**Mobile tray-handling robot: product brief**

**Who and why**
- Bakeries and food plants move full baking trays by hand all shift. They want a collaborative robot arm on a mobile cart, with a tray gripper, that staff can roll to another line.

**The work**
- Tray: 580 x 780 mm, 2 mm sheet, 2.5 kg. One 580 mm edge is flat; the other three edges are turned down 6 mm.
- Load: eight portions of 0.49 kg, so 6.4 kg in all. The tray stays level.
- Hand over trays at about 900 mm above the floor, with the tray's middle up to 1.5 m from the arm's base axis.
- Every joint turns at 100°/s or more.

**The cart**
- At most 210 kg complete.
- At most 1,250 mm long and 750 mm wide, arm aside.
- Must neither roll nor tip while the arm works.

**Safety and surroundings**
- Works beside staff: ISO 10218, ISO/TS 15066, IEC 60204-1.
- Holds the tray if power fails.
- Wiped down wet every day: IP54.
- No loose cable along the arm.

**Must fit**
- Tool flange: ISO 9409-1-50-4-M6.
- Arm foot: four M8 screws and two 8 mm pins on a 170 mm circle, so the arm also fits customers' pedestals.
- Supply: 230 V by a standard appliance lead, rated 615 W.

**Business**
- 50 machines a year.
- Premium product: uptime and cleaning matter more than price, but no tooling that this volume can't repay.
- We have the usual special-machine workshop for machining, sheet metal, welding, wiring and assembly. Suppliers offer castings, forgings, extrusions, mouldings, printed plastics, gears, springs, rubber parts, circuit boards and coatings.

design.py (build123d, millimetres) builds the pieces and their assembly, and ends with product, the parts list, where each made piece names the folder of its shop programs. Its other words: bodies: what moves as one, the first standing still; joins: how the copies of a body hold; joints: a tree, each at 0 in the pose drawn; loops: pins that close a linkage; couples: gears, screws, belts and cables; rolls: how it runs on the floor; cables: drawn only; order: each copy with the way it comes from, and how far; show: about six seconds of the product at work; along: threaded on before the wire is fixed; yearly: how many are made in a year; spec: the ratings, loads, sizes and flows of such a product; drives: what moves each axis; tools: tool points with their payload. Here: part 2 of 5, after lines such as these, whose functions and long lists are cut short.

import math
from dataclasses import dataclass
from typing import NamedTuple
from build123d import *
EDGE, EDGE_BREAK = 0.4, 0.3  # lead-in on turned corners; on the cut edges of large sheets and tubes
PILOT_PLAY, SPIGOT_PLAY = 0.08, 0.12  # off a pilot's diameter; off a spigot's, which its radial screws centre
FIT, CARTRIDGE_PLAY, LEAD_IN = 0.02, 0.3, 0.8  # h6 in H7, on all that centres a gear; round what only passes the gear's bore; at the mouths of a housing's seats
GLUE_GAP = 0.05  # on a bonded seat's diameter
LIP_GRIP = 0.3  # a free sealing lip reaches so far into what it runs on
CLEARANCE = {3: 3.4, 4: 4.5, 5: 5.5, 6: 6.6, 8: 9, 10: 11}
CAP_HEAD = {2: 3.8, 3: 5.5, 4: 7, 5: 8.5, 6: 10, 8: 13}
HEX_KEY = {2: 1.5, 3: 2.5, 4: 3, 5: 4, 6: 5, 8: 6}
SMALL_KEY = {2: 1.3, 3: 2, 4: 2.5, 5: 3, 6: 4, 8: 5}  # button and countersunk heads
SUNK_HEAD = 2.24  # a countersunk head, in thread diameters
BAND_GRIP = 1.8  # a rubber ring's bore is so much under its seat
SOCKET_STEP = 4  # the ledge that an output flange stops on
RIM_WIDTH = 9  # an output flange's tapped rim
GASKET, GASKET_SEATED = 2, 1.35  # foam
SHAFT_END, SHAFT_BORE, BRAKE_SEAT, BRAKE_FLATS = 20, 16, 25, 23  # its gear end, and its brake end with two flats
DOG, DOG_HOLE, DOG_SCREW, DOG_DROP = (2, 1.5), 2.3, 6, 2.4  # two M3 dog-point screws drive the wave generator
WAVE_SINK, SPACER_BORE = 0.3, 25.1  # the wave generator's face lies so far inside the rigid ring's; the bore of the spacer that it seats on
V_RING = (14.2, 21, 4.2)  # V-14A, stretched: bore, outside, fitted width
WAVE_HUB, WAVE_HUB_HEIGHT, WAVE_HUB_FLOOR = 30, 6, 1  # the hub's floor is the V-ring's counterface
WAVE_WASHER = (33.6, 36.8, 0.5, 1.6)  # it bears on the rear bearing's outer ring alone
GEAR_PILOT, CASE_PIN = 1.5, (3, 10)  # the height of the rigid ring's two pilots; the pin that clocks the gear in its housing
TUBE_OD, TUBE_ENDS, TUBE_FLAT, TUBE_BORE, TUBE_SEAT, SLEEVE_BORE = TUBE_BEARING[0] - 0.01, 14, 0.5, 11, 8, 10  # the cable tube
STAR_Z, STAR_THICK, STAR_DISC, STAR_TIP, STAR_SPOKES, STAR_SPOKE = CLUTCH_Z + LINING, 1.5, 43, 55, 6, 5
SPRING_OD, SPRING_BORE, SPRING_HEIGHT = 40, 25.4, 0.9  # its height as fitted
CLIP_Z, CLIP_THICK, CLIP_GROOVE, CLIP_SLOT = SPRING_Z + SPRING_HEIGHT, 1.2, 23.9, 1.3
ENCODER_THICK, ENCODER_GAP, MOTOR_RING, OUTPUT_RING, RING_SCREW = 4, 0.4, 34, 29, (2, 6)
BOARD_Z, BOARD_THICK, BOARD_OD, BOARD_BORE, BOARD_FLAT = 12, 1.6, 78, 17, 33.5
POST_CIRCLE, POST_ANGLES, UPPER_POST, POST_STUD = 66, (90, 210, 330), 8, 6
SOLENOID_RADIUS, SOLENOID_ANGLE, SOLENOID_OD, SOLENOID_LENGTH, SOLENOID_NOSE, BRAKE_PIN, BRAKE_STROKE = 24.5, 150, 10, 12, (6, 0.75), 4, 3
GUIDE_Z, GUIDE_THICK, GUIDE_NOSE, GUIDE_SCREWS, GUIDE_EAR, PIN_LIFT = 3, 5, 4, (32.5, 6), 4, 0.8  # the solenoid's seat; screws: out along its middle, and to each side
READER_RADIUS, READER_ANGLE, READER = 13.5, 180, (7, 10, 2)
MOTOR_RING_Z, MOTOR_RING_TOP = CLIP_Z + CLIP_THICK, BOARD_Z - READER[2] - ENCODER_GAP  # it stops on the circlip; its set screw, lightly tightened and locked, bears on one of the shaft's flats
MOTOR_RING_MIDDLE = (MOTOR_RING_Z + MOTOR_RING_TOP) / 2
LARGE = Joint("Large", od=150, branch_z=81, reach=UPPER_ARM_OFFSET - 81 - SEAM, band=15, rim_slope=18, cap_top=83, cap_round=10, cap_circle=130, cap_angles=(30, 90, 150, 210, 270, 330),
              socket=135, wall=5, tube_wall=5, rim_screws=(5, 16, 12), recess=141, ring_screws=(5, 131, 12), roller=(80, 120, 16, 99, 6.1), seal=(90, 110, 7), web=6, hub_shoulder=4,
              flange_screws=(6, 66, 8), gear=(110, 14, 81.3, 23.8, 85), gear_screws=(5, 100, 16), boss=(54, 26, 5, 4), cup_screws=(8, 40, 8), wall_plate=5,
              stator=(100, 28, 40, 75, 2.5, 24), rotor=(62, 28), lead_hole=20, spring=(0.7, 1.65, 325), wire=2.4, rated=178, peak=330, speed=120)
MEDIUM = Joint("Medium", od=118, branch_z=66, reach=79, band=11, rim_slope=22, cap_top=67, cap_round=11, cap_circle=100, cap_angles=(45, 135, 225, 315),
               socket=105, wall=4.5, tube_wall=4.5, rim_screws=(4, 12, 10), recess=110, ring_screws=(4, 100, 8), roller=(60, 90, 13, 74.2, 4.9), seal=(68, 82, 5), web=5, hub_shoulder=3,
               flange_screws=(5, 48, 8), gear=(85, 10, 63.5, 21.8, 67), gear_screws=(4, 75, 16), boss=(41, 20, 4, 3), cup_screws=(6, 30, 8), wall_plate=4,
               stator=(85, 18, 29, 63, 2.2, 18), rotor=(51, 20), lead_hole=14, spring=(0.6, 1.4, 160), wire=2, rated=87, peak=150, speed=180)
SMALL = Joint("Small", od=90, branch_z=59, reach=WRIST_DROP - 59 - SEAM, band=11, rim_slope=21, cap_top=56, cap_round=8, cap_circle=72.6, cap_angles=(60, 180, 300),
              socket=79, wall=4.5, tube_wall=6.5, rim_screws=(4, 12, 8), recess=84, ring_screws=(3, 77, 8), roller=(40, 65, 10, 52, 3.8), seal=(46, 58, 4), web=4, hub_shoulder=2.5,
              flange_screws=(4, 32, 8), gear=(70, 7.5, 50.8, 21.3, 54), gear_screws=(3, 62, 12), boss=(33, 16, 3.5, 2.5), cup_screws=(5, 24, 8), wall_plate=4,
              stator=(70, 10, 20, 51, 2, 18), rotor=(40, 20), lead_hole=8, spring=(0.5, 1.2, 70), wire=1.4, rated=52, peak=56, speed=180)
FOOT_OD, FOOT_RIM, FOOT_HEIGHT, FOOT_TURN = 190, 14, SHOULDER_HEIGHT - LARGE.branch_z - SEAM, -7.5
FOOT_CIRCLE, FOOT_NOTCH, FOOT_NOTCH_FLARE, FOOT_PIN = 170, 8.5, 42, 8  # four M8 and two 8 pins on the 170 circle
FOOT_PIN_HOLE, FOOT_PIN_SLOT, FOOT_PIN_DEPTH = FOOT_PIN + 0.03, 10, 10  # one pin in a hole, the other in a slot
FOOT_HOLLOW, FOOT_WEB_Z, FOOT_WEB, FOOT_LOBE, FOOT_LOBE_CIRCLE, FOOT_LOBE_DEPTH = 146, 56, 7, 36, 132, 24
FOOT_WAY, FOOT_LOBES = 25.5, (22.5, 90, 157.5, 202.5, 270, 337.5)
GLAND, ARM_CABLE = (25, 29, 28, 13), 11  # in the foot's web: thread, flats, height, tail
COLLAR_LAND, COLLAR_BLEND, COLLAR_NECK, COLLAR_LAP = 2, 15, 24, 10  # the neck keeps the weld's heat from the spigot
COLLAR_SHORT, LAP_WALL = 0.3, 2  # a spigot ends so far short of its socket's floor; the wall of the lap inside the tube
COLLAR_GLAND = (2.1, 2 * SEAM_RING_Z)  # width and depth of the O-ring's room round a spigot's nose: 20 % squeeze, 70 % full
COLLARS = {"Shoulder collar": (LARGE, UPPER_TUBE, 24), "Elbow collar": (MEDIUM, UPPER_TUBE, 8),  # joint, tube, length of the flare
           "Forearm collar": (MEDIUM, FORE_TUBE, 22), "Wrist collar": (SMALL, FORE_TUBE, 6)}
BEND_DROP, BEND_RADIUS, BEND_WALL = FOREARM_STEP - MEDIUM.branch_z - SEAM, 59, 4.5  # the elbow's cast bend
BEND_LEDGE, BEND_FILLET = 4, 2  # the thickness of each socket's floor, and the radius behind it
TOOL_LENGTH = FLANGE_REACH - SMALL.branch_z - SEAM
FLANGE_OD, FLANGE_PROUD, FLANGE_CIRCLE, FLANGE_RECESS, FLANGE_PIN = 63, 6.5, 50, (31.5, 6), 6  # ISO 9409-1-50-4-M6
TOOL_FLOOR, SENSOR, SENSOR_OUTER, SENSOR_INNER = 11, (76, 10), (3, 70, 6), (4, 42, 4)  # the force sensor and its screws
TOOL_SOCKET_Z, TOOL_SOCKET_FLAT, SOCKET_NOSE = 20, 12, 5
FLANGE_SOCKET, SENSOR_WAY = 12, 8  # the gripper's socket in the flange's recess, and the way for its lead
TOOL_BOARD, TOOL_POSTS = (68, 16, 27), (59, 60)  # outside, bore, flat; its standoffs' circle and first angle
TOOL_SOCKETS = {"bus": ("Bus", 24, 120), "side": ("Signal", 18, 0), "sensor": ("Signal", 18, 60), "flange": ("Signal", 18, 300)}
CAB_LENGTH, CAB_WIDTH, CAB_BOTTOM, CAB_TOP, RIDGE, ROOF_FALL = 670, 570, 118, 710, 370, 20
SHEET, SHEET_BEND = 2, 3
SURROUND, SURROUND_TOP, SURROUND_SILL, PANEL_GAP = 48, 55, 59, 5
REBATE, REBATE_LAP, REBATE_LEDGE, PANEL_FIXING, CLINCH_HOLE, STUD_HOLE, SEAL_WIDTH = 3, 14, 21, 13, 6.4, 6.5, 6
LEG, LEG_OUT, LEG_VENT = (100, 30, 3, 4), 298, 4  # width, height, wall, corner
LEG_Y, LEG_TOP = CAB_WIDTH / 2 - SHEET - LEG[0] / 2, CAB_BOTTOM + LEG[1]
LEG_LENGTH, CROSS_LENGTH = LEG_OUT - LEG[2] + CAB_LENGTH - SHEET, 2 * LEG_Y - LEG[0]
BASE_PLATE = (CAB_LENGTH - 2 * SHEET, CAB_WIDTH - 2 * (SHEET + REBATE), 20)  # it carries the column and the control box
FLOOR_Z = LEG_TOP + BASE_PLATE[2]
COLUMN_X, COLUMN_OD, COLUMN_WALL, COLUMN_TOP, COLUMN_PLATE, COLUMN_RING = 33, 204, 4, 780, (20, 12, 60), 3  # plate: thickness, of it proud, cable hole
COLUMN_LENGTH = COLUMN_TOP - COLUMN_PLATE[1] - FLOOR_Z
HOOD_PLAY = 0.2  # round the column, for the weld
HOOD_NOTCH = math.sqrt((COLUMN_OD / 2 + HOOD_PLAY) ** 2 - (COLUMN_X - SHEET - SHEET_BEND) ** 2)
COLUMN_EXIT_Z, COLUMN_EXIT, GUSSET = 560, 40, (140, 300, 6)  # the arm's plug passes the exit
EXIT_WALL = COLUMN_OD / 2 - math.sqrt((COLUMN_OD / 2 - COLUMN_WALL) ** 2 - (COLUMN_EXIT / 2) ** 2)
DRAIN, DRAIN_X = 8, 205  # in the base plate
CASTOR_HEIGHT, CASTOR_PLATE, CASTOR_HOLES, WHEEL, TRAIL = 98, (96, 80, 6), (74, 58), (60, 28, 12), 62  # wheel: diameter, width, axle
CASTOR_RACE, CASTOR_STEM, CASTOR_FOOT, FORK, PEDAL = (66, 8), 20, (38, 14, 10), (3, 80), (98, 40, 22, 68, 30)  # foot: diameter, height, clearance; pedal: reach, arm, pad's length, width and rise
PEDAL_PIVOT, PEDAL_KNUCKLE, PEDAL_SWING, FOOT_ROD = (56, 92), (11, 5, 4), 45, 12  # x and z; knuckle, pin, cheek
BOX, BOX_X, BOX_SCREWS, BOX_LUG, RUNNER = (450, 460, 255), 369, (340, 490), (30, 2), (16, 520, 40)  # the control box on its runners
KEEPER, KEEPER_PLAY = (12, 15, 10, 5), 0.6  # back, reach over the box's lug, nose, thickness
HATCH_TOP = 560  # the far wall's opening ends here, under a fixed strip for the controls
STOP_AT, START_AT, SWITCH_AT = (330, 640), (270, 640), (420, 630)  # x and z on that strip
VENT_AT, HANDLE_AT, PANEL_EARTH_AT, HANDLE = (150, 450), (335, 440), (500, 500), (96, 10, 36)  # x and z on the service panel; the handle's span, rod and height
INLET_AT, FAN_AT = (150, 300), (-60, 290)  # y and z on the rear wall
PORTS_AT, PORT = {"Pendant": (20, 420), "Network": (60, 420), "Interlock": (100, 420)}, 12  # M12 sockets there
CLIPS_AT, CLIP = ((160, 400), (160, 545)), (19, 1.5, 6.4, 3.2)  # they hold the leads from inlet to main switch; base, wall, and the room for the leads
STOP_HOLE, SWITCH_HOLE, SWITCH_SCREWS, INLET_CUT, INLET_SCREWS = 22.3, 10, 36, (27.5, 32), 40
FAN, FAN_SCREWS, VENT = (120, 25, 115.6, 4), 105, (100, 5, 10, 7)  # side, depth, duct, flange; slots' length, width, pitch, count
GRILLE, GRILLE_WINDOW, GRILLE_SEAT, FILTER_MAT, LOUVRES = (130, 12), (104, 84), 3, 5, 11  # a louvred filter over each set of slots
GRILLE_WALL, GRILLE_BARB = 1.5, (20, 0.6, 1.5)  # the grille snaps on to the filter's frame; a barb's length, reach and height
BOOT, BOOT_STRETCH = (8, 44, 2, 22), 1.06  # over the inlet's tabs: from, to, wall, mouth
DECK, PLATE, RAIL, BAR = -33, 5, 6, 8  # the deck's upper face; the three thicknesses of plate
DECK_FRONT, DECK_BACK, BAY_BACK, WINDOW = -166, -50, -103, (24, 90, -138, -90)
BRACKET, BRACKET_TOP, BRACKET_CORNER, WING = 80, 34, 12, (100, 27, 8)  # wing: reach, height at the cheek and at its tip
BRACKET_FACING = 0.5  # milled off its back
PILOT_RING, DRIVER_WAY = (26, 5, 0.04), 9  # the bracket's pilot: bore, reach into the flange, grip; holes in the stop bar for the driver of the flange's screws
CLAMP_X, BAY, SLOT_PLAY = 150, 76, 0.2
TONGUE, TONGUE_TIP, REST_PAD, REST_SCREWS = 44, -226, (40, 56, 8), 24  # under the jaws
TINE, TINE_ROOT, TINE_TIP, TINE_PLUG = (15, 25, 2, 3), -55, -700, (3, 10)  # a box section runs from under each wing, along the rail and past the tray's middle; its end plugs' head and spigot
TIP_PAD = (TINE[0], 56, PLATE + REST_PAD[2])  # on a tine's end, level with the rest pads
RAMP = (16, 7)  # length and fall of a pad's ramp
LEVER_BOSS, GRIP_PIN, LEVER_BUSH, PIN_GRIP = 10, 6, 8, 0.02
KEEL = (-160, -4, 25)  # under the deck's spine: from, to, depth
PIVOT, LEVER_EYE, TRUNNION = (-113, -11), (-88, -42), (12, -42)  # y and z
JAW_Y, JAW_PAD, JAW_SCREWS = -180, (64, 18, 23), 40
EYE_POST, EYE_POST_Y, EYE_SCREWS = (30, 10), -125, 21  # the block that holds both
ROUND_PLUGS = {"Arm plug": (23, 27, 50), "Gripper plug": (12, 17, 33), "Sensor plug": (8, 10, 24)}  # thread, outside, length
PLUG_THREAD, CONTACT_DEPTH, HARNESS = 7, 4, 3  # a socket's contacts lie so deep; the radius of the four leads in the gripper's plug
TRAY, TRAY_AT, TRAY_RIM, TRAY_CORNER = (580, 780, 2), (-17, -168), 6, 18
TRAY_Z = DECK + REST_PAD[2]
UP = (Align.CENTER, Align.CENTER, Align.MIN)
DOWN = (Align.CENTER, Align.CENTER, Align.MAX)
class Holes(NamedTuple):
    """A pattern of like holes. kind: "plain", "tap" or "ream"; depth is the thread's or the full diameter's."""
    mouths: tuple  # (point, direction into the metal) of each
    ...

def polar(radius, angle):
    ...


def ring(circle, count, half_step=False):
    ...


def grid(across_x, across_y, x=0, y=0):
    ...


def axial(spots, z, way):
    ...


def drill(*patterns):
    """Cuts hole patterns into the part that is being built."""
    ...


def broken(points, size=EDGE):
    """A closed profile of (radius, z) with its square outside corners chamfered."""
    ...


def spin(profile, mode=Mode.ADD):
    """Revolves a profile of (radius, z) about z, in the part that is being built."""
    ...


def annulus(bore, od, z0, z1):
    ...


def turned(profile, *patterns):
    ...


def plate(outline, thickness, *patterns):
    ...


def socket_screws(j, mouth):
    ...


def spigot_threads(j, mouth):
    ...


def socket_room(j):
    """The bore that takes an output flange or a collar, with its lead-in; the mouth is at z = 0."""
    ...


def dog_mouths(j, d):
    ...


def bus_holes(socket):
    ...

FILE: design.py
def make_lip_seal(j):
    bore, od, width = j.seal
    return turned([(bore / 2 + 1.5, 1), (od / 2 + 0.1, 1), (od / 2 + 0.1, 0.6 + width), (od / 2 - 0.4, 1 + width), (od / 2 - 1.8, 1 + width), (od / 2 - 1.8, 2.2), (bore / 2 + 2.2, 2.2),
                   (bore / 2 + 1.8, width), (bore / 2 - LIP_GRIP, width), (bore / 2 - LIP_GRIP, width - 0.8)])


def make_v_ring():  # its lip runs on the wave generator's hub, at z = 0, and keeps the gear's grease from the brake
    bore, od, width = V_RING
    return turned([(bore / 2, -width), (od / 2 - 1.2, -width), (od / 2, -1.6), (od / 2 - 2, -1.6), (od / 2, -0.4), (od / 2, LIP_GRIP), (od / 2 - 0.6, LIP_GRIP), (bore / 2, -1.6)])


def make_circular_spline(j):
    m, circle, count = j.gear_screws
    bore, pilot, outer, low, high = j.gear[2] / 2 + 0.2, (j.gear[4] - FIT) / 2, (j.gear[0] - FIT) / 2, j.gear_z - GEAR_PILOT, j.gear_top + GEAR_PILOT  # its pilots centre gear case and bearing wall
    return turned(broken([(bore, low), (pilot, low), (pilot, j.gear_z), (outer, j.gear_z), (outer, j.gear_top), (pilot, j.gear_top), (pilot, high), (bore, high)], 0.3),
                  Holes(axial(ring(circle, count), j.gear_top, -1), CLEARANCE[m], j.gear[1]))


def make_flexspline(j):
    (m, circle, count), (boss, bore, height, _) = j.cup_screws, j.boss
    r, t, low = j.gear[2] / 2, j.gear[2] / 100, j.cup_z
    return turned([(bore / 2 + EDGE, low), (boss / 2 + 1, low), (boss / 2 + 1, low + t), (r - 4 * t, low + t), (r - t / 2, low + 4.5 * t), (r - t / 2, j.gear_z - t), (r, j.gear_z), (r, j.gear_top),
                   (r - 1.5 * t, j.gear_top), (r - 1.5 * t, low + 5 * t), (r - 4.5 * t, low + 2 * t), (boss / 2 + 1, low + 2 * t), (boss / 2 + 1, low + height), (bore / 2, low + height), (bore / 2, low + EDGE)],
                  Holes(axial(ring(circle, count), low + height, -1), CLEARANCE[m], height))


def make_wave_generator(j):
    cam, balls, ball, top, bottom = 0.475 * j.gear[2], 0.41 * j.gear[2], 0.03 * j.gear[2], j.gear_top - WAVE_SINK, j.gear_z - WAVE_HUB_HEIGHT
    with BuildPart() as generator:  # an oval cam inside a thin ball bearing, whose race shows as a groove
        spin(broken([(SHAFT_BORE / 2, bottom), (WAVE_HUB / 2, bottom), (WAVE_HUB / 2, j.gear_z), (cam, j.gear_z), (cam, top), (balls + ball, top), (balls + ball, top - 2),
                     (balls - ball, top - 2), (balls - ball, top), (SHAFT_END / 2, top), (SHAFT_END / 2, bottom + WAVE_HUB_FLOOR), (SHAFT_BORE / 2, bottom + WAVE_HUB_FLOOR)], 0.3))
        drill(Holes(dog_mouths(j, WAVE_HUB), 3, (WAVE_HUB - SHAFT_END) / 2 + 0.3))
    return generator.part


def make_stator(j):
    od, stack, _, bore, _, slots = j.stator
    with BuildPart() as stator:
        spin(broken(annulus(bore, od - GLUE_GAP * (od == j.gear[0]), j.stack_z, j.stack_top), 0.3))
        with Locations((0, 0, j.stack_z)):
            with PolarLocations(bore / 2, slots):
                Box(2.4, 1.2, stack, align=UP, mode=Mode.SUBTRACT)
    return stator.part


def make_windings(j):
    od, stack, length, bore, rim, _ = j.stator
    with BuildPart() as windings:
        for z0, z1 in ((j.coil_z, j.stack_z), (j.stack_top, j.coil_z + length)):
            spin(broken(annulus(bore + 2.6, od - 2 * rim, z0, z1), 1.2))
    return windings.part


def make_rotor(j):
    outer, (bore, poles) = j.stator[3] / 2 - 0.6, j.rotor
    with BuildPart() as rotor:
        spin(broken(annulus(bore, 2 * outer, j.stack_z - 2, j.stack_top + 2), 0.3))
        with Locations((0, 0, j.stack_z - 2)):
            with PolarLocations(outer, poles):  # between the magnets
                Box(4, 0.5, j.stator[1] + 4, align=UP, mode=Mode.SUBTRACT)
    return rotor.part


def make_wave_washer():
    bore, od, thick, height = WAVE_WASHER
    rise = (height - thick) / 2
    edge = lambda d: Edge.make_spline([(*polar(d / 2, a), rise + rise * math.cos(math.radians(3 * a))) for a in range(0, 360, 10)], periodic=True)
    with BuildPart() as washer:
        extrude(Face.make_surface_from_curves(edge(bore), edge(od)), amount=thick, dir=(0, 0, 1))
    return washer.part


def make_disc_spring(j):  # as fitted
    return turned([(SPRING_OD / 2, 0), (SPRING_OD / 2, j.spring[0]), (SPRING_BORE / 2, SPRING_HEIGHT), (SPRING_BORE / 2, SPRING_HEIGHT - j.spring[0])])


def make_circlip():  # DIN 471, 25 x 1.2
    with BuildPart() as clip:
        with BuildSketch():
            with Locations((0, 0.6)):
                Circle(CLIP_GROOVE / 2 + 2.4)
            with Locations((-4.2, -13.6), (4.2, -13.6)):
                Circle(2.4)
                Circle(1, mode=Mode.SUBTRACT)
            Circle(CLIP_GROOVE / 2, mode=Mode.SUBTRACT)
            Rectangle(4, BRAKE_SEAT, align=(Align.CENTER, Align.MAX), mode=Mode.SUBTRACT)
        extrude(amount=CLIP_THICK)
    return clip.part


def make_motor_ring():
    return turned(broken(annulus(BRAKE_SEAT + FIT, MOTOR_RING, MOTOR_RING_Z, MOTOR_RING_TOP), 0.3),
                  Holes((((-MOTOR_RING / 2, 0, MOTOR_RING_MIDDLE), (1, 0, 0)),), RING_SCREW[0], (MOTOR_RING - BRAKE_SEAT) / 2 + 0.3))


def make_output_ring():
    return turned(broken(annulus(TUBE_ENDS + FIT, OUTPUT_RING, 0, ENCODER_THICK), 0.1),
                  Holes((((-OUTPUT_RING / 2, 0, ENCODER_THICK / 2), (1, 0, 0)),), RING_SCREW[0], (OUTPUT_RING - TUBE_ENDS) / 2 + 0.3))


def make_encoder_reader():
    with BuildPart() as reader:
        Box(*READER, align=UP)
        chamfer(reader.edges().group_by(Axis.Z)[-1], 0.3)
    return reader.part


def make_solenoid():  # its shoulder seats on z = 0
    nose, bore, top = SOLENOID_NOSE[0] / 2, BRAKE_PIN / 2 + 0.05, SOLENOID_LENGTH - 3
    with BuildPart() as solenoid:
        spin([(bore, -GUIDE_THICK), (nose, -GUIDE_THICK), (nose, 0), (SOLENOID_OD / 2, 0), (SOLENOID_OD / 2, top), (0, top), (0, top - 2), (bore, top - 2)])
        hexagon(8, top, SOLENOID_LENGTH)
    return solenoid.part


def make_brake_pin():  # drawn lifted; without power the solenoid's spring drops it between the star's spokes
    return turned(broken(annulus(0, BRAKE_PIN, STAR_Z + STAR_THICK + PIN_LIFT - GUIDE_Z - GUIDE_THICK, SOLENOID_LENGTH - 5)))


def make_standoff(length):
    with BuildPart() as standoff:
        with BuildSketch():
            RegularPolygon(2.75, 6, major_radius=False)
        extrude(amount=length)
        Cylinder(1.5, POST_STUD, align=DOWN)
        with Locations((0, 0, length)):
            Cylinder(1.5, POST_STUD, align=DOWN, mode=Mode.SUBTRACT)
    return standoff.part


# ================================================================ foot, links and tool flange
def foot_profile():
    j, top, web = LARGE, FOOT_HEIGHT, FOOT_WEB_Z + FOOT_WEB
    return broken([(FOOT_HOLLOW / 2, 0), (FOOT_OD / 2, 0), (FOOT_OD / 2, FOOT_RIM), (j.r + 0.5, top - j.band), (j.sleeve / 2, top - j.band), (j.sleeve / 2, top), (j.socket / 2, top),
                   (j.socket / 2, top - j.band), (j.socket / 2 - SOCKET_STEP, top - j.band), (j.socket / 2 - SOCKET_STEP, web), (FOOT_WAY / 2, web), (FOOT_WAY / 2, FOOT_WEB_Z), (FOOT_HOLLOW / 2, FOOT_WEB_Z)])


def foot_pins():
    return [(FOOT_CIRCLE / 2, 0), (-FOOT_CIRCLE / 2, 0)]


def foot_holes():
    return [Holes(axial(ring(FOOT_CIRCLE, 4, True), 0, 1), 8.5, FOOT_RIM), Holes(axial(foot_pins()[:1], 0, 1), FOOT_PIN_HOLE, FOOT_PIN_DEPTH, "ream", False), socket_screws(LARGE, Pos(0, 0, FOOT_HEIGHT))]


def foot_slot():
    with BuildSketch() as slot:
        with Locations(foot_pins()[1]):
            SlotOverall(FOOT_PIN_SLOT, FOOT_PIN_HOLE)
    return slot.sketch


def foot_notch():
    """A screw's pocket in the cone, on the x axis: round at the back, open outward."""
    with BuildSketch() as notch:
        apex = FOOT_CIRCLE / 2 - FOOT_NOTCH / math.sin(math.radians(FOOT_NOTCH_FLARE))
        x, y = polar(FOOT_OD / 3, FOOT_NOTCH_FLARE)
        Polygon((apex, 0), (apex + x, -y), (apex + x, y), align=None)
        fillet(notch.vertices().sort_by(Axis.X)[0], FOOT_NOTCH)
    return notch.sketch


def make_foot():
    with BuildPart() as foot:
        spin(foot_profile())
        with BuildSketch(Plane.XY.offset(FOOT_RIM)):
            with PolarLocations(0, 4, 45):
                add(foot_notch())
        extrude(amount=FOOT_HEIGHT, mode=Mode.SUBTRACT)
        with Locations(*[polar(FOOT_LOBE_CIRCLE / 2, a) for a in FOOT_LOBES]):  # scallops between the bolt and pin bosses
            Cylinder(FOOT_LOBE / 2, FOOT_LOBE_DEPTH, align=UP, mode=Mode.SUBTRACT)
        extrude(foot_slot(), amount=FOOT_PIN_DEPTH, mode=Mode.SUBTRACT)
        drill(*foot_holes())
    return foot.part


def make_gland():  # it seats on z = 0
    thread, flats, height, tail = GLAND
    with BuildPart() as gland:
        spin([(0, -tail), (thread / 2, -tail), (thread / 2, height - 6), (ARM_CABLE / 2 + 3, height), (0, height)])
        hexagon(flats, 0, 4)
        hexagon(flats, 10, height - 8)
        Hole(ARM_CABLE / 2)
    return gland.part


def make_panel_nut(thread, flats, height):
    with BuildPart() as nut:
        hexagon(flats, 0, height)
        Hole(thread / 2)
    return nut.part


def collar_profile(name):
    """A tube's flared end: the spigot lies below z = 0, in a housing's branch. Its nose passes clear through the O-ring, and the step behind it presses the ring on the socket's floor."""
    j, (od, wall), flare = COLLARS[name]
    rim, lap, end = (j.socket - SPIGOT_PLAY) / 2, od / 2 - wall - 0.1, COLLAR_SHORT - j.band
    bore, inside, neck = rim - RIM_WIDTH, lap - LAP_WALL, flare + COLLAR_NECK
    nose, seat = j.socket / 2 - COLLAR_GLAND[0], COLLAR_GLAND[1] - j.band
    cone = [(inside, flare - 2), (bore, -1)] if inside < bore else [(inside, inside - bore), (bore, 0)]
    return broken([(bore, end), (nose, end), (nose, seat), (rim, seat), (rim, 0), (j.r, 0), (j.r, COLLAR_LAND), (od / 2, flare), (od / 2, neck),
                   (lap, neck), (lap, neck + COLLAR_LAP), (inside, neck + COLLAR_LAP), *cone])


def make_collar(name):
    j, _, flare = COLLARS[name]
    with BuildPart() as collar:
        spin(collar_profile(name))
        fillet(max(collar.edges().filter_by(GeomType.CIRCLE).filter_by_position(Axis.Z, flare - 0.1, flare + 0.1), key=lambda e: e.radius), COLLAR_BLEND)
        drill(spigot_threads(j, Location()))
    return collar.part


def make_link_tube(tube, length):
    return turned(annulus(tube[0] - 2 * tube[1], tube[0], 0, length))


def bend_mouth():
    return Plane((MEDIUM.reach, 0, -BEND_DROP), x_dir=(0, 0, 1), z_dir=(1, 0, 0)).location


def bend_body(radius, beyond=0):
    """A quarter bend from the elbow's mouth at z = 0 to the forearm's; beyond lengthens its legs."""
    centre = Vector(BEND_RADIUS, 0, BEND_RADIUS - BEND_DROP)
    with BuildPart() as body:
        with BuildSketch(Plane.XY.offset(centre.Z), mode=Mode.PRIVATE) as section:
            Circle(radius)
        revolve(section.sketch, axis=Axis(centre, (0, -1, 0)), revolution_arc=90)
        with Locations((0, 0, centre.Z)):
            Cylinder(radius, beyond - centre.Z, align=UP)
        with Locations(bend_mouth() * Pos(0, 0, beyond)):
            Cylinder(radius, MEDIUM.reach - BEND_RADIUS + beyond, align=DOWN)
    return body.part


def bend_hollow():
    """The wall is even right up to the ledge of each socket."""
    with BuildPart() as hollow:
        add(bend_body(MEDIUM.sleeve / 2 - BEND_WALL))
        for mouth in (Location(), bend_mouth()):
            split(bisect_by=Plane(mouth).offset(-MEDIUM.band - BEND_LEDGE), keep=Keep.BOTTOM)
        fillet(hollow.faces().filter_by(GeomType.PLANE).edges(), BEND_FILLET)
        add(bend_body(MEDIUM.socket / 2 - SOCKET_STEP))
    return hollow.part


def make_elbow_bend():
    with BuildPart() as bend:
        add(bend_body(MEDIUM.sleeve / 2))
        add(bend_hollow(), mode=Mode.SUBTRACT)
        with Locations(Location(), bend_mouth()):
            add(socket_room(MEDIUM), mode=Mode.SUBTRACT)
        drill(socket_screws(MEDIUM, Location()), socket_screws(MEDIUM, bend_mouth()))
    return bend.part


SENSOR_Z = FLANGE_PROUD + TOOL_FLOOR - TOOL_LENGTH  # the force sensor seats here, below the tool body's mouth


def tool_body_profile():
    j, end, hole = SMALL, FLANGE_PROUD - TOOL_LENGTH, FLANGE_OD / 2 + 0.5
    return broken([(hole, end), (j.r - 2, end), (j.r, end + 2), (j.r, -j.band), (j.sleeve / 2, -j.band), (j.sleeve / 2, 0), (j.socket / 2, 0), (j.socket / 2, -j.band),
                   (SENSOR[0] / 2, -j.band), (SENSOR[0] / 2, SENSOR_Z), (hole, SENSOR_Z)], 0.3)


def tool_body_holes():
    m, circle, count = SENSOR_OUTER
    socket = (((SMALL.r - 1, 0, -TOOL_SOCKET_Z), (-1, 0, 0)),)
    return [Holes(axial(ring(circle, count, True), SENSOR_Z, -1), m, 7, "tap", False), socket_screws(SMALL, Location()), Holes(socket, 8, SMALL.r - SENSOR[0] / 2 - 0.5, "tap", pitch=1)]


def make_tool_body():
    with BuildPart() as body:
        spin(tool_body_profile())
        with Locations(Plane((SMALL.r - 1, 0, -TOOL_SOCKET_Z), z_dir=(1, 0, 0))):  # spot face for the M8 tool socket
            Cylinder(TOOL_SOCKET_FLAT / 2, 2, align=UP, mode=Mode.SUBTRACT)
        drill(*tool_body_holes())
    return body.part


def tool_flange_profile():
    face, (recess, deep) = -TOOL_LENGTH, FLANGE_RECESS
    return broken([(recess / 2, face), (FLANGE_OD / 2, face), (FLANGE_OD / 2, SENSOR_Z), (12, SENSOR_Z), (12, SENSOR_Z + 2), (FLANGE_SOCKET / 2 - 0.5, SENSOR_Z + 2), (FLANGE_SOCKET / 2 - 0.5, face + deep), (recess / 2, face + deep)])


def sensor_spots():
    return [polar(SENSOR_INNER[1] / 2, 22.5 + 90 * k) for k in range(SENSOR_INNER[2])]


def tool_flange_holes():
    return [Holes(axial(ring(FLANGE_CIRCLE, 4, True), -TOOL_LENGTH, 1), 6, 10, "tap", False), Holes(axial([(FLANGE_CIRCLE / 2, 0)], -TOOL_LENGTH, 1), FLANGE_PIN + 0.01, 7, "ream", False),
            Holes(axial(sensor_spots(), SENSOR_Z, -1), SENSOR_INNER[0], 7, "tap", False),
            Holes(axial([(0, 0)], FLANGE_RECESS[1] - TOOL_LENGTH, 1), FLANGE_SOCKET, FLANGE_PROUD + TOOL_FLOOR + 2 - FLANGE_RECESS[1], "tap", pitch=1)]


def make_tool_flange():
    return turned(tool_flange_profile(), *tool_flange_holes())


def tool_posts():
    circle, first = TOOL_POSTS
    return [polar(circle / 2, first + 120 * k) for k in range(3)]


def make_force_sensor():
    (od, height), top, way = SENSOR, SENSOR_Z + SENSOR[1], SENSOR_WAY / 2
    return turned(broken([(12.02, SENSOR_Z), (26, SENSOR_Z), (26, SENSOR_Z + 3), (32, SENSOR_Z + 3), (32, SENSOR_Z), ((od - PILOT_PLAY) / 2, SENSOR_Z), ((od - PILOT_PLAY) / 2, top), (way, top), (way, SENSOR_Z + 3), (12.02, SENSOR_Z + 3)]),
                  Holes(axial(ring(*SENSOR_OUTER[1:], True), top, -1), CLEARANCE[SENSOR_OUTER[0]], height), Holes(axial(sensor_spots(), top, -1), CLEARANCE[SENSOR_INNER[0]], height),
                  Holes(axial(tool_posts(), top, -1), 3, height - 3))


def make_tool_board():
    od, bore, flat = TOOL_BOARD
    with BuildPart() as board:
        with BuildSketch():
            Circle(od / 2)
            with Locations((flat, 0)):  # the side socket's lead comes up here
                Rectangle(od, od, align=(Align.MIN, Align.CENTER), mode=Mode.SUBTRACT)
            for d, spots in ((bore, [(0, 0)]), (3.2, tool_posts()), *bus_holes(TOOL_SOCKETS["bus"])):
                with Locations(*spots):
                    Circle(d / 2, mode=Mode.SUBTRACT)
        extrude(amount=BOARD_THICK)
    return board.part


def make_panel_socket(thread, tail, nose=SOCKET_NOSE):
    with BuildPart() as socket:
        with BuildSketch():
            RegularPolygon(thread / 2 + 1, 6, major_radius=False)
        extrude(amount=2.5)
        Cylinder(thread / 2, tail, align=DOWN)
        Cylinder(thread / 2, nose, align=UP)
        with Locations((0, 0, nose)):
            Cylinder(thread / 2 - 1, CONTACT_DEPTH, align=DOWN, mode=Mode.SUBTRACT)
    return socket.part


def make_blanking_plug():  # it keeps the unused M8 socket dry; its rib is squeezed 12 % in the socket's bore
    return turned([(0, -3), (2.7, -3), (3.4, -2), (3.4, -1.2), (2.9, -1.2), (2.9, 0), (3.6, 0), (3.6, 0.8), (0, 0.8)])


def make_round_plug(thread, od, length, leads=()):  # its coupling nut draws it down on the socket's end, which is z = 0
    nut, end = length / 3 - PLUG_THREAD / 2, length - PLUG_THREAD
    outline = broken([(thread / 2, -PLUG_THREAD), (od / 2, -PLUG_THREAD), (od / 2, nut), (od / 2 - 0.6, nut), (od / 2 - 0.6, end), (0, end), (0, 0), (thread / 2, 0)])
    return turned(outline, *[Holes(axial([spot], end, -1), TOOL_WIRE, end) for spot in leads])  # it is moulded round its leads


# ================================================================ screws, nuts and pins
def hexagon(flats, z0, z1, mode=Mode.ADD):
    extrude(Face(Wire.make_polygon([(*polar(flats / math.sqrt(3), 60 * k), z0) for k in range(6)])), amount=z1 - z0, dir=(0, 0, 1), mode=mode)


def make_screw(standard, m, length):
    shank = [(0, -length), (0.4 * m, -length), (m / 2, 0.1 * m - length)]
    head, top, key = {"ISO4762": ([(m / 2, 0), (CAP_HEAD[m] / 2, 0), (CAP_HEAD[m] / 2, 0.9 * m), (CAP_HEAD[m] / 2 - 0.1 * m, m)], m, HEX_KEY[m]),
                      "ISO7380": ([(m / 2, 0), (0.95 * m, 0), (0.95 * m, 0.1 * m), (0.75 * m, 0.38 * m), (0.42 * m, 0.55 * m)], 0.55 * m, SMALL_KEY[m]),
                      "ISO10642": ([(m / 2, (1 - SUNK_HEAD) * m / 2), (SUNK_HEAD * m / 2, 0)], 0, SMALL_KEY[m]),
                      "ISO4026": ([(m / 2, 0)], 0, m / 2)}[standard]
    with BuildPart() as screw:
        spin([*shank, *head, (0, top)])
        hexagon(key, top - 0.42 * m, top, Mode.SUBTRACT)
    return screw.part


def make_dog_screw():  # ISO 4028, M3
    d, length = DOG
    with BuildPart() as screw:
        spin([(0, -DOG_SCREW), (d / 2, -DOG_SCREW), (d / 2, length - DOG_SCREW), (1.2, length - DOG_SCREW), (1.5, length + 0.3 - DOG_SCREW), (1.5, 0), (0, 0)])
        hexagon(1.5, -1.3, 0, Mode.SUBTRACT)
    return screw.part


def make_nut(m):
    with BuildPart() as nut:
        hexagon(CAP_HEAD[m], 0, 0.8 * m)
        Hole(m / 2)
    return nut.part


def make_flange_nut():  # DIN 6923, M4
    with BuildPart() as nut:
        spin([(0, 0), (5, 0), (5, 0.8), (3.5, 1.4), (0, 1.4)])
        hexagon(CAP_HEAD[4], 0, 4.5)
        Hole(2)
    return nut.part


def make_lock_washer():  # DIN 127 B, M4, pressed flat
    with BuildPart() as washer:
        spin(annulus(4.1, 7.6, 0, 0.9))
        Box(7.6, 0.4, 2, align=(Align.MIN, Align.CENTER, Align.CENTER), mode=Mode.SUBTRACT)
    return washer.part

def make_dowel(d, length):
    return turned(broken(annulus(0, d, 0, length), 0.1 * d))


def make_pull_dowel():  # ISO 8733, 6 x 16; an M4 screw in its outer end draws it out
    return turned(broken(annulus(0, GRIP_PIN, 0, 16), 0.4), Holes(axial([(0, 0)], 0, 1), 4, 6, "tap", False))


def make_clinch_nut():  # M5
    return turned([(2.5, -0.9), (CLINCH_HOLE / 2, -0.9), (CLINCH_HOLE / 2, 0), (4.35, 0), (4.35, 2), (2.5, 2)])


def make_weld_stud():  # ISO 13918 PT, M4 x 12; its flange melts into the sheet
    return turned([(0, -0.03), (2.75, -0.03), (2.75, 1), (2, 1), (2, 11.6), (1.6, 12), (0, 12)])


# ================================================================ cart
def gable(side=0, top=0, sill=0):
    """The cabinet's side view as (x, z), or what lies so far inside its sides, roof and sill."""
    fall = math.radians(ROOF_FALL)
    ridge, back = RIDGE - top * math.tan(fall / 2), CAB_LENGTH - side
    return [(side, CAB_BOTTOM + sill), (back, CAB_BOTTOM + sill), (back, CAB_TOP - top - (back - ridge) * math.tan(fall)), (ridge, CAB_TOP - top), (side, CAB_TOP - top)]


def opening(inset):
    """The side opening's edge, moved inward."""
    return gable(SURROUND + inset, SURROUND_TOP + inset, SURROUND_SILL + inset)


def panel_fixings():
    corners = opening(PANEL_FIXING)
    return corners[:3] + corners[4:] + [tuple((p + q) / 2 for p, q in zip(corners[k - 1], corners[k])) for k in range(5)]


def hatch(inset):
    """The edge of the far wall's opening, moved inward."""
    left, right, sill, top = SURROUND + inset, CAB_LENGTH - SURROUND - inset, CAB_BOTTOM + SURROUND_SILL + inset, HATCH_TOP - inset
    return [(left, sill), (right, sill), (right, top), (left, top)]


def hatch_studs():
    """The service panel hangs on these while its screws go in or come out."""
    return hatch(PANEL_FIXING)[2:]


def hatch_screws():
    corners = hatch(PANEL_FIXING)
    return corners[:2] + [tuple((p + q) / 2 for p, q in zip(corners[k - 1], corners[k])) for k in range(4)]


def frame_sketch(outside, inside):
    with BuildSketch() as frame:
        Polygon(*outside, align=None)
        Polygon(*inside, align=None, mode=Mode.SUBTRACT)
        fillet(frame.vertices(), 1)
    return frame.sketch


def wall_outline(cut_out):
    with BuildSketch() as wall:
        Polygon(*gable(), align=None)
        fillet(wall.vertices().sort_by(Axis.Y)[2:], SHEET + SHEET_BEND)
        Polygon(*cut_out, align=None, mode=Mode.SUBTRACT)
    return wall.sketch


def cabinet_sheet(outline, *patterns):
    """Its cut edges are broken on both faces."""
    with BuildPart() as sheet:
        extrude(outline, amount=SHEET, dir=(0, 0, 1))
        chamfer(sheet.faces().filter_by(Plane.XY).edges(), EDGE_BREAK)
        drill(*patterns)
    return sheet.part


def make_side_wall():
    return cabinet_sheet(wall_outline(opening(0)))


def make_far_wall():  # it carries the buttons and the main switch
    cuts = (STOP_HOLE, [STOP_AT, START_AT]), (SWITCH_HOLE, [SWITCH_AT]), (CLEARANCE[4], grid(SWITCH_SCREWS, SWITCH_SCREWS, *SWITCH_AT))
    return cabinet_sheet(wall_outline(hatch(0)), *[Holes(axial(spots, SHEET, -1), d, SHEET) for d, spots in cuts])


def make_rebate():
    return plate(frame_sketch(opening(-REBATE_LAP), opening(REBATE_LEDGE)), REBATE, Holes(axial(panel_fixings(), REBATE, -1), STUD_HOLE, REBATE))


def make_far_rebate():
    return plate(frame_sketch(hatch(-REBATE_LAP), hatch(REBATE_LEDGE)), REBATE, Holes(axial(hatch_screws(), REBATE, -1), CLINCH_HOLE, REBATE))


def handle_spots(x=0, z=0):
    return [(x + side * HANDLE[0] / 2, z) for side in (-1, 1)]


def vent_cuts():
    """Slots and screw holes behind a filter grille."""
    length, width, pitch, count = VENT
    with BuildSketch() as cuts:
        with GridLocations(0, pitch, 1, count):
            SlotOverall(length, width)
        with GridLocations(FAN_SCREWS, FAN_SCREWS, 2, 2):
            Circle(CLEARANCE[4] / 2)
    return cuts.sketch


def panel_outline(corners):
    with BuildSketch() as panel:
        Polygon(*corners, align=None)
        fillet(panel.vertices(), 1)
    return panel.sketch


def make_fixed_panel():
    return cabinet_sheet(panel_outline(opening(PANEL_GAP)))


def make_service_panel():  # with its fixings, handle and the air's way out
    with BuildPart() as panel:
        add(cabinet_sheet(panel_outline(hatch(PANEL_GAP))))
        with BuildSketch():
            with Locations(*hatch_studs(), *hatch_screws(), *handle_spots(*HANDLE_AT)):
                Circle(CLEARANCE[5] / 2)
            with Locations(VENT_AT):
                add(vent_cuts())
        extrude(amount=SHEET, mode=Mode.SUBTRACT)
    return panel.part


def make_panel_seal():  # squeezed between the edges of wall and fixed panel
    with BuildSketch() as seal:
        Polygon(*opening((PANEL_GAP - SEAL_WIDTH) / 2), align=None)
        Polygon(*opening((PANEL_GAP + SEAL_WIDTH) / 2), align=None, mode=Mode.SUBTRACT)
    return plate(seal.sketch, SHEET - 0.5)


def make_panel_gasket():  # foam, behind the service panel
    return plate(frame_sketch(hatch(PANEL_GAP), hatch(REBATE_LEDGE)), GASKET, Holes(axial(hatch_studs() + hatch_screws(), GASKET, -1), STUD_HOLE, GASKET))


def make_panel_handle():
    span, rod, height = HANDLE
    with BuildPart() as handle:
        with BuildLine(Plane.XZ) as bow:
            FilletPolyline((-span / 2, 0), (-span / 2, height - rod / 2), (span / 2, height - rod / 2), (span / 2, 0), radius=1.2 * rod)
        with BuildSketch():
            with Locations(handle_spots()[0]):
                Circle(rod / 2)
        sweep(path=bow.line)
        drill(Holes(axial(handle_spots(), 0, 1), 5, 12))
    return handle.part


def rear_wall_cuts():
    """In y and z: inlet, sockets, and the fan's air."""
    with BuildSketch() as cuts:
        for d, spots in ((CLEARANCE[3], inlet_spots()), (PORT + 0.2, PORTS_AT.values())):
            with Locations(*spots):
                Circle(d / 2)
        with Locations(INLET_AT):
            RectangleRounded(*INLET_CUT, 1)
        with Locations(FAN_AT):
            add(vent_cuts())
    return cuts.sketch


def inlet_spots():
    return [(INLET_AT[0] + side * INLET_SCREWS / 2, INLET_AT[1]) for side in (-1, 1)]


def hood_notch():
    """In x and y: where the column stands in the hood's front and roof."""
    with BuildSketch() as notch:
        with Locations((COLUMN_X, 0)):
            Circle(COLUMN_OD / 2 + HOOD_PLAY)
        Rectangle(2 * (SHEET + SHEET_BEND), 2 * HOOD_NOTCH)
    return notch.sketch


def make_hood():
    outside, inside = gable(), gable(SHEET, SHEET)
    with BuildPart() as hood:
        with BuildSketch(Plane.XZ) as section:
            Polygon(*outside[1:], (0, LEG_TOP), (SHEET, LEG_TOP), *inside[:0:-1], align=None)
            for corners, radius in ((outside, SHEET + SHEET_BEND), (inside, SHEET_BEND)):
                fillet([v for v in section.vertices() if any(math.dist((v.X, v.Y), c) < 0.01 for c in corners[2:])], radius)
            chamfer(section.vertices().sort_by(Axis.Y)[:4], EDGE_BREAK)  # the two free ends; its sides are welded to the walls
        extrude(amount=CAB_WIDTH / 2 - SHEET, both=True)
        extrude(hood_notch(), amount=COLUMN_TOP, dir=(0, 0, 1), mode=Mode.SUBTRACT)
        with BuildSketch(Plane.YZ.offset(CAB_LENGTH)):
            add(rear_wall_cuts())
        extrude(amount=-SHEET, mode=Mode.SUBTRACT)
    return hood.part


def leg_vent(length):
    return Holes((((length / 2, 0, 0), (0, 0, 1)),), LEG_VENT, LEG[2])


def make_box_tube(length):
    width, height, wall, corner = LEG
    with BuildPart() as tube:
        with BuildSketch(Plane.YZ):
            with Locations((0, height / 2)):
                RectangleRounded(width, height, corner)
                RectangleRounded(width - 2 * wall, height - 2 * wall, corner - wall, mode=Mode.SUBTRACT)
        extrude(amount=length)
        drill(leg_vent(length))
    return tube.part


def make_cross_member():
    with BuildPart() as member:
        add(make_box_tube(CROSS_LENGTH))
        chamfer([edge for end in member.faces().filter_by(Axis.X) for edge in end.outer_wire().edges()], EDGE_BREAK)
    return member.part


def make_leg_cap():
    with BuildSketch() as cap:
        RectangleRounded(LEG[0], LEG[1], LEG[3])
    return plate(cap.sketch, LEG[2])


def castor_pad_holes():
    return [Holes(axial(grid(*CASTOR_HOLES), 0, 1), 8, 14, "tap", False)]


def make_castor_pad():
    with BuildSketch() as pad:
        RectangleRounded(*CASTOR_PLATE[:2], 3)
    return plate(pad.sketch, CAB_BOTTOM - CASTOR_HEIGHT, *castor_pad_holes())


def drain_hole():
    return Holes(axial([(DRAIN_X, 0)], BASE_PLATE[2], -1), DRAIN, BASE_PLATE[2])


def make_base_plate():
    with BuildSketch() as base:
        RectangleRounded(*BASE_PLATE[:2], 2)
    return plate(base.sketch, BASE_PLATE[2], drain_hole())


def runner_holes():
    return [Holes(axial([(0, BOX_SCREWS[1] / 2)], RUNNER[2], -1), 6, 12, "tap", False)]


def make_box_runner():
    with BuildPart() as runner:
        Box(*RUNNER, align=UP)
        drill(*runner_holes())
    return runner.part


def make_box_keeper():  # the control box's far lug slides under its nose
    back, reach, nose, thick = KEEPER
    under = RUNNER[2] + BOX_LUG[1] + KEEPER_PLAY
    with BuildSketch() as keeper:
        Polygon((-back, 0), (0, 0), (0, under), (reach - 4, under), (reach, under + 3), (reach, under + nose), (-back, under + nose), align=None)
    return plate(keeper.sketch, thick)


def column_exit():
    return Holes((((COLUMN_OD / 2, 0, COLUMN_EXIT_Z - FLOOR_Z), (-1, 0, 0)),), COLUMN_EXIT, EXIT_WALL + 0.7)


def column_edge():
    """Its lower rim stands out in front of the cabinet, and is broken."""
    return [(COLUMN_OD / 2 - EDGE_BREAK, 0), (COLUMN_OD / 2, EDGE_BREAK)]


def make_column():
    bore = COLUMN_OD / 2 - COLUMN_WALL
    return turned([(bore, 0), *column_edge(), (COLUMN_OD / 2, COLUMN_LENGTH), (bore, COLUMN_LENGTH)], column_exit())


def make_grommet():
    r, wall = COLUMN_EXIT / 2, EXIT_WALL
    return turned(broken([(r - 3, 2), (r + 3, 2), (r + 3, 0), (r, 0), (r, -wall), (r + 1, -wall), (r, -wall - 2), (r - 3, -wall - 2)], 0.6))


def make_column_floor():  # it closes the part that stands out in front
    with BuildSketch() as disc:
        Circle(COLUMN_OD / 2 - COLUMN_WALL - 0.15)
    return plate(disc.sketch, REBATE)


def column_top_profile():
    (thick, proud, hole), spigot = COLUMN_PLATE, COLUMN_OD / 2 - COLUMN_WALL - 0.15
    return broken([(hole / 2, -thick), (spigot, -thick), (spigot, -proud), (COLUMN_OD / 2, -proud), (COLUMN_OD / 2, 0), (hole / 2, 0)])


def column_top_holes():  # the arm's foot pattern: four M8 and two 8 pins on the 170 circle
    return [Holes(axial(ring(FOOT_CIRCLE, 4, True), 0, -1), 8, 13, "tap", False), Holes(axial(foot_pins(), 0, -1), FOOT_PIN - 0.02, 12, "ream", False)]


def make_column_top():
    return turned(column_top_profile(), *column_top_holes())


def make_foot_seal():
    return turned(annulus(FOOT_OD - BAND_GRIP, COLUMN_OD, 0, COLUMN_RING))


def make_gusset():
    reach, height, thick = GUSSET
    with BuildSketch() as gusset:
        Polygon((8, 0), (reach, 0), (reach, 12), (12, height), (0, height), (0, 8), align=None)
    return plate(gusset.sketch, thick)


# A levelling castor stands on z = 0 about its swivel axis; its pedal and, as drawn, its wheel lie toward +x.
def make_castor_plate():
    (x, z), (knuckle, pin, cheek), arm, under = PEDAL_PIVOT, PEDAL_KNUCKLE, PEDAL[1], CASTOR_HEIGHT - CASTOR_PLATE[2]
    with BuildPart() as castor:
        with BuildSketch(Plane.XY.offset(under)):
            RectangleRounded(*CASTOR_PLATE[:2], 6)
            with Locations((0, (arm - cheek) / 2), (0, (cheek - arm) / 2)):
                Rectangle(x, cheek, align=(Align.MIN, Align.CENTER))
        extrude(amount=CASTOR_PLATE[2])
        with Locations((x, (arm - cheek) / 2, z), (x, (cheek - arm) / 2, z)):
            Cylinder(knuckle / 2 + 1, cheek, rotation=(90, 0, 0))
        with Locations((x, 0, z)):
            Cylinder(pin / 2, arm + 3, rotation=(90, 0, 0))
        spin(annulus(FOOT_ROD + 0.1, CASTOR_STEM, CASTOR_FOOT[1] + CASTOR_FOOT[2], under))  # the foot slides in the swivel's pin
        drill(Holes(axial(grid(*CASTOR_HOLES), under, 1), CLEARANCE[8], CASTOR_PLATE[2]))
    return castor.part


def make_castor_pedal():
    (reach, arm, pad, width, rise), (x, z), (knuckle, pin, cheek) = PEDAL, PEDAL_PIVOT, PEDAL_KNUCKLE
    with BuildPart() as pedal:
        with BuildSketch(Plane.XZ):
            Polygon((x, z - knuckle / 2), (reach + 3, z + 2), (reach + 3, CASTOR_HEIGHT), (x, z + knuckle / 2), align=None)
            with Locations((x, z)):
                Circle(knuckle / 2)
                Circle(pin / 2 + 0.05, mode=Mode.SUBTRACT)
        extrude(amount=arm / 2 - cheek - 0.1, both=True)
        with BuildSketch(Plane((reach, 0, CASTOR_HEIGHT - 2), x_dir=(pad, 0, rise), z_dir=(-rise, 0, pad))):
            RectangleRounded(math.hypot(pad, rise), width, 6, align=(Align.MIN, Align.CENTER))
        extrude(amount=3, both=True)
    return pedal.part


def make_castor_foot():
    foot, height, lift = CASTOR_FOOT
    return turned(broken([(0, lift), (foot / 2, lift), (foot / 2, lift + height / 2), (CASTOR_STEM / 2, lift + height), (FOOT_ROD / 2, lift + height), (FOOT_ROD / 2, FORK[1]), (0, FORK[1])], 2))


def make_castor_fork():
    (d, width, axle), (cheek, top), (race, race_height), under = WHEEL, FORK, CASTOR_RACE, CASTOR_HEIGHT - CASTOR_PLATE[2]
    with BuildPart() as fork:
        with BuildSketch(Plane.XZ) as side:
            Polygon((-race / 2, top), (-race / 2 + 8, 42), (-14, 24), (22, 28), (TRAIL + 2, d / 2 - 13), (TRAIL + 14, d / 2 - 1), (race / 2 + 8, top), align=None)
            fillet(side.vertices().sort_by(Axis.Y)[:5], 6)
        extrude(amount=width / 2 + 0.5 + cheek, both=True)
        with Locations((TRAIL, 0, d / 2)):
            Cylinder(d / 2 + 4, width + 1, rotation=(90, 0, 0), mode=Mode.SUBTRACT)
            Cylinder(axle / 2, width + 2 * cheek + 5, rotation=(90, 0, 0))
        spin(annulus(0, race, under - race_height - 4, under - 0.05))
        Cylinder(CASTOR_STEM / 2 + 0.05, CASTOR_HEIGHT, align=UP, mode=Mode.SUBTRACT)
    return fork.part


def make_castor_wheel():
    d, width, axle = WHEEL
    with BuildPart() as wheel:
        spin(annulus(axle + 0.1, d, -width / 2, width / 2))
        fillet(wheel.edges().filter_by(GeomType.CIRCLE).group_by(SortBy.RADIUS)[-1], 4)
    return wheel.part


# ================================================================ electrics in the cabinet
BOX_PORTS = {"arm": (-120, 0), "stop": (-40, 120), "start": (-100, 120), "mains": (-160, 120), "earth": (150, 180), "fan": (150, -150),
             "Pendant": (110, 20), "Network": (110, 60), "Interlock": (110, 100)}  # in the control box's top: the arm's socket, and the other leads' plugs
BOX_PORT = (ROUND_PLUGS["Arm plug"][0], 16)


def make_control_box():
    with BuildPart() as box:
        Box(*BOX, align=UP)
        fillet(box.edges().filter_by(Axis.Y), 6)
        Box(BOX_SCREWS[0] + BOX_LUG[0], BOX[1] + 2 * BOX_LUG[0], BOX_LUG[1], align=UP)
        with BuildSketch(Plane.XZ.offset(-BOX[1] / 2)):  # the door's seam
            with Locations((0, BOX[2] / 2)):
                RectangleRounded(BOX[0] - 24, BOX[2] - 24, 4)
                RectangleRounded(BOX[0] - 28, BOX[2] - 28, 2, mode=Mode.SUBTRACT)
        extrude(amount=2, mode=Mode.SUBTRACT)
        with Locations(*[(x, y, BOX[2]) for x, y in BOX_PORTS.values()]):
            Cylinder(BOX_PORT[0] / 2, BOX_PORT[1], align=UP)
        drill(Holes(axial(grid(*BOX_SCREWS), BOX_LUG[1], -1), CLEARANCE[6], BOX_LUG[1]))
    return box.part


def make_stop_body():
    return turned([(0, -13), (11, -13), (11, 0), (14.75, 0), (14.75, 10), (13.75, 11), (9.1, 11), (9.1, 5), (0, 5)])


def make_stop_head():
    with BuildPart() as head:
        spin([(0, 10.2), (9.05, 10.2), (9.05, 20), (20, 20), (20, 39), (0, 39)])
        fillet(head.edges().group_by(Axis.Z)[-1], 9.5)
    return head.part


def make_start_head():
    return turned(broken(annulus(0, 18.1, 8, 13), 0.6))


def make_stop_nut():
    return turned(broken(annulus(22, 29, -SHEET - 6, -SHEET)))


def make_stop_contacts():
    with BuildPart() as contacts:
        with Locations((0, 0, -13)):
            Box(29.5, 29.5, 6, align=DOWN)
        with Locations((-5, 0, -19), (5, 0, -19)):
            Box(9.7, 38, 28, align=DOWN)
    return contacts.part


def make_switch_plate():
    with BuildSketch() as front:
        RectangleRounded(48, 48, 3)
        Circle(4, mode=Mode.SUBTRACT)
    return plate(front.sketch, 5, Holes(axial(grid(SWITCH_SCREWS, SWITCH_SCREWS), 5, -1), CLEARANCE[4], 5))


def make_switch_knob():
    with BuildPart() as knob:
        spin([(0, -7), (3.95, -7), (3.95, 5.05), (14.5, 5.05), (14.5, 8), (0, 8)])
        with BuildSketch(Plane.XY.offset(8)):
            SlotOverall(34, 8, rotation=90)
        extrude(amount=17, taper=3)
    return knob.part


def make_switch_body():
    with BuildPart() as body:
        with BuildSketch(Plane.XY.offset(-SHEET)):
            RectangleRounded(43, 43, 4)
        extrude(amount=-29.6)
        drill(Holes(axial([(0, 0)], -SHEET, -1), 8, 5.1), Holes(axial(grid(SWITCH_SCREWS, SWITCH_SCREWS), -SHEET, -1), 4, 12))
    return body.part


def make_mains_inlet():  # IEC 60320 C14
    with BuildPart() as inlet:
        with BuildSketch():
            RectangleRounded(31, 36, 2)
            SlotOverall(INLET_SCREWS + 10, 10)
        extrude(amount=3)
        with BuildSketch():
            RectangleRounded(INLET_CUT[0] - 0.4, INLET_CUT[1] - 0.4, 2.3)
        extrude(amount=-24)
        with BuildSketch(Plane.XY.offset(3)):
            Polygon((-12.3, -3.3), (12.3, -3.3), (12.3, 8.3), (7.3, 13.3), (-7.3, 13.3), (-12.3, 8.3), align=None)
        extrude(amount=-16.5, mode=Mode.SUBTRACT)
        with Locations((-7, 3, -32), (7, 3, -32), (0, 7, -32)):  # pins in front, tabs behind
            Box(2, 4, 33, align=UP)
        drill(Holes(axial([(-INLET_SCREWS / 2, 0), (INLET_SCREWS / 2, 0)], 3, -1), CLEARANCE[3], 3, sink=SUNK_HEAD * 3))
    return inlet.part


def make_inlet_boot():
    start, end, wall, mouth = BOOT
    body = [(size - 0.4) / BOOT_STRETCH for size in INLET_CUT]
    with BuildPart() as boot:
        with BuildSketch(Plane.XY.offset(-start)):
            RectangleRounded(body[0] + 2 * wall, body[1] + 2 * wall, 2.3 + wall)
        extrude(amount=start - end)
        with BuildSketch(Plane.XY.offset(-start)):
            RectangleRounded(*body, 2.3)
        extrude(amount=start - end + wall, mode=Mode.SUBTRACT)
        with Locations((0, 3)):
            Hole(mouth / 2)
    return boot.part


def make_filter_frame():  # it stays screwed to the wall, with the fan, while the mat is changed
    side, (width, height), undercut = GRILLE[0] - 2 * GRILLE_WALL - 0.2, GRILLE_WINDOW, GRILLE_BARB[2] + 0.05
    with BuildPart() as frame:
        for z0, z1, across, high, corner in ((0, undercut, side, side - 2, 4.4), (undercut, GRILLE_SEAT, side, side, 4.4), (GRILLE_SEAT, FILTER_MAT, width + 2 * GRILLE_WALL, height + 2 * GRILLE_WALL, 1)):
            with BuildSketch(Plane.XY.offset(z0)):
                RectangleRounded(across, high, corner)
                Rectangle(width, height, mode=Mode.SUBTRACT)
            extrude(amount=z1 - z0)
        drill(Holes(axial(grid(FAN_SCREWS, FAN_SCREWS), 0, 1), CLEARANCE[4], GRILLE_SEAT))
    return frame.part


def make_filter_grille():  # y is up; the louvres shed water outward, and it pulls off by hand
    (side, depth), (width, height), (length, reach, barb) = GRILLE, GRILLE_WINDOW, GRILLE_BARB
    inside = side / 2 - GRILLE_WALL
    with BuildPart() as grille:
        with BuildSketch():
            RectangleRounded(side, side, 6)
            Rectangle(width, height, mode=Mode.SUBTRACT)
        extrude(amount=depth)
        with BuildSketch():
            RectangleRounded(2 * inside, 2 * inside, 6 - GRILLE_WALL)
        extrude(amount=FILTER_MAT, mode=Mode.SUBTRACT)
        with BuildSketch():
            RectangleRounded(2 * inside, 2 * inside, 6 - GRILLE_WALL)
            Rectangle(width + 2 * GRILLE_WALL, height + 2 * GRILLE_WALL, mode=Mode.SUBTRACT)
        extrude(amount=depth - GRILLE_WALL, mode=Mode.SUBTRACT)
        with Locations((0, 0, (depth + FILTER_MAT) / 2)):
            with GridLocations(0, height / LOUVRES, 1, LOUVRES):
                Box(width + 2, 8.6, 1, rotation=(-45, 0, 0))
        with BuildSketch(Plane.YZ):
            Polygon((inside - reach, barb - 0.3), (inside, 0), (inside, barb + 0.1), align=None)
            mirror(about=Plane.YZ)
        extrude(amount=length / 2, both=True)
    return grille.part


def make_filter_mat():
    with BuildSketch() as mat:
        Rectangle(*GRILLE_WINDOW)
    return plate(mat.sketch, FILTER_MAT)


def make_cable_clip():  # the leads pass along y
    base, wall, width, height = CLIP
    with BuildPart() as clip:
        Box(base, base, wall, align=UP)
        Box(width + 2 * wall, base / 3, height + 2 * wall, align=UP)
        with Locations((0, 0, wall)):
            Box(width, base, height, align=UP, mode=Mode.SUBTRACT)
    return clip.part


def make_ring_terminal():  # M4
    with BuildPart() as terminal:
        with BuildSketch():
            Circle(4.2)
            Rectangle(8, 4, align=(Align.MIN, Align.CENTER))
            Circle(2.15, mode=Mode.SUBTRACT)
        extrude(amount=0.8)
        with Locations((12, 0, 2.2)):
            Cylinder(2.2, 10, rotation=(0, 90, 0))
    return terminal.part


def make_fan_frame():
    side, depth, duct, flange = FAN
    with BuildPart() as frame:
        for z in (0, depth - flange):
            with BuildSketch(Plane.XY.offset(z)):
                RectangleRounded(side, side, 6)
            extrude(amount=flange)
        Cylinder(side / 2 - 0.5, depth, align=UP)
        with GridLocations(FAN_SCREWS, FAN_SCREWS, 2, 2):
            Cylinder(4, depth, align=UP)
        Hole(duct / 2)
        with PolarLocations(0, 2, 45, 180):
            Box(duct + 2, 5, 3.4, align=UP)
        spin([(0, 0), (21, 0), (21, 3.4), (4, 3.4), (4, 18), (0, 18)])
        drill(Holes(axial(grid(FAN_SCREWS, FAN_SCREWS), 0, 1), 4.3, depth))
    return frame.part


def make_fan_rotor():
    with BuildPart() as rotor:
        spin([(4.05, 3.5), (21, 3.5), (21, 23), (0, 23), (0, 18.05), (4.05, 18.05)])
        with Locations((0, 0, 13.5)):
            with PolarLocations(36, 7):
                Box(36, 22, 1.2, rotation=(40, 0, 0))
    return rotor.part


# ================================================================ gripper
DECK_HALF, RAIL_X = CLAMP_X + BAY / 2 + RAIL, (CLAMP_X - BAY / 2 - RAIL / 2, CLAMP_X + BAY / 2 + RAIL / 2)
BRACKET_THICK, BRACKET_BORE = BAR - BRACKET_FACING, FLANGE_RECESS[0] - FIT - PILOT_RING[2]
LEVER_ROOM = BAR + 0.4  # between the lugs, and in the actuator's fork
REST_Y, JAW_Z = TONGUE_TIP + (REST_PAD[1] + RAMP[0]) / 2, TRAY_Z + TRAY[2] + JAW_PAD[2]  # the middle of the pad's flat
TINE_X, TIP_Y = RAIL_X[0] - (RAIL + TINE[0]) / 2, TINE_TIP + (TIP_PAD[1] + RAMP[0]) / 2


def rest_spots(x=0, y=0):
    return [(x - REST_SCREWS / 2, y), (x + REST_SCREWS / 2, y)]


def tip_spots(y=0):
    return [(0, y - REST_SCREWS / 2), (0, y + REST_SCREWS / 2)]


def eye_spots():
    return [(side * EYE_SCREWS / 2, EYE_POST_Y) for side in (-1, 1)]


def deck_holes():
    return [Holes(axial(rest_spots(-CLAMP_X, REST_Y) + rest_spots(CLAMP_X, REST_Y), PLATE, -1), 3, PLATE, "tap"), Holes(axial(eye_spots(), PLATE, -1), CLEARANCE[4], PLATE)]


def deck_outline():
    middle, (x0, x1, y0, y1) = RAIL_X[0] - RAIL / 2, WINDOW
    notch = LEVER_ROOM / 2 + 0.5
    half = [(0, DECK_FRONT), (CLAMP_X - TONGUE / 2, DECK_FRONT), (CLAMP_X - TONGUE / 2, TONGUE_TIP), (CLAMP_X + TONGUE / 2, TONGUE_TIP), (CLAMP_X + TONGUE / 2, DECK_FRONT), (DECK_HALF, DECK_FRONT),
            (DECK_HALF, BAY_BACK), (CLAMP_X + notch, BAY_BACK), (CLAMP_X + notch, PIVOT[0] - 4), (CLAMP_X - notch, PIVOT[0] - 4), (CLAMP_X - notch, BAY_BACK), (middle, BAY_BACK),
            (middle, DECK_BACK), (BRACKET / 2, DECK_BACK), (BRACKET / 2, -1), (0, -1)]
    with BuildSketch() as deck:
        Polygon(*half, align=None)
        with Locations(((x0 + x1) / 2, (y0 + y1) / 2)):
            RectangleRounded(x1 - x0, y1 - y0, 3, mode=Mode.SUBTRACT)
        mirror(about=Plane.YZ)
        fillet(deck.vertices().group_by(Axis.Y)[0], 3)
    return deck.sketch


def make_deck():
    return plate(deck_outline(), PLATE, *deck_holes())


def tine_holes():
    return [Holes(axial(tip_spots(TIP_Y), 0, -1), CLEARANCE[4], TINE[1])]


def make_tine():  # its top is z = 0
    width, height, wall, corner = TINE
    with BuildPart() as tine:
        with BuildSketch(Plane.XZ.offset(-TINE_ROOT)):
            with Locations((0, -height / 2)):
                RectangleRounded(width, height, corner)
                RectangleRounded(width - 2 * wall, height - 2 * wall, corner - wall, mode=Mode.SUBTRACT)
        extrude(amount=TINE_ROOT - TINE_TIP)
        drill(*tine_holes())
    return tine.part


def make_tine_plug():  # its ribs are drawn as one spigot
    (width, height, wall, corner), (head, spigot) = TINE, TINE_PLUG
    with BuildPart() as plug:
        with BuildSketch():
            RectangleRounded(width, height, corner)
        extrude(amount=head)
        chamfer(plug.edges().group_by(Axis.Z)[-1], head / 2)
        with BuildSketch():
            RectangleRounded(width - 2 * wall + 0.06, height - 2 * wall + 0.06, corner - wall)
        extrude(amount=-spigot)
    return plug.part


def make_keel():
    (front, back, depth), top = KEEL, DECK - PLATE
    with BuildSketch() as keel:
        Polygon((front, top), (front, top - depth / 2), (WINDOW[3], top - depth), (DECK_BACK, top - depth), (back, top - depth / 2), (back, top), align=None)
    return plate(keel.sketch, PLATE)
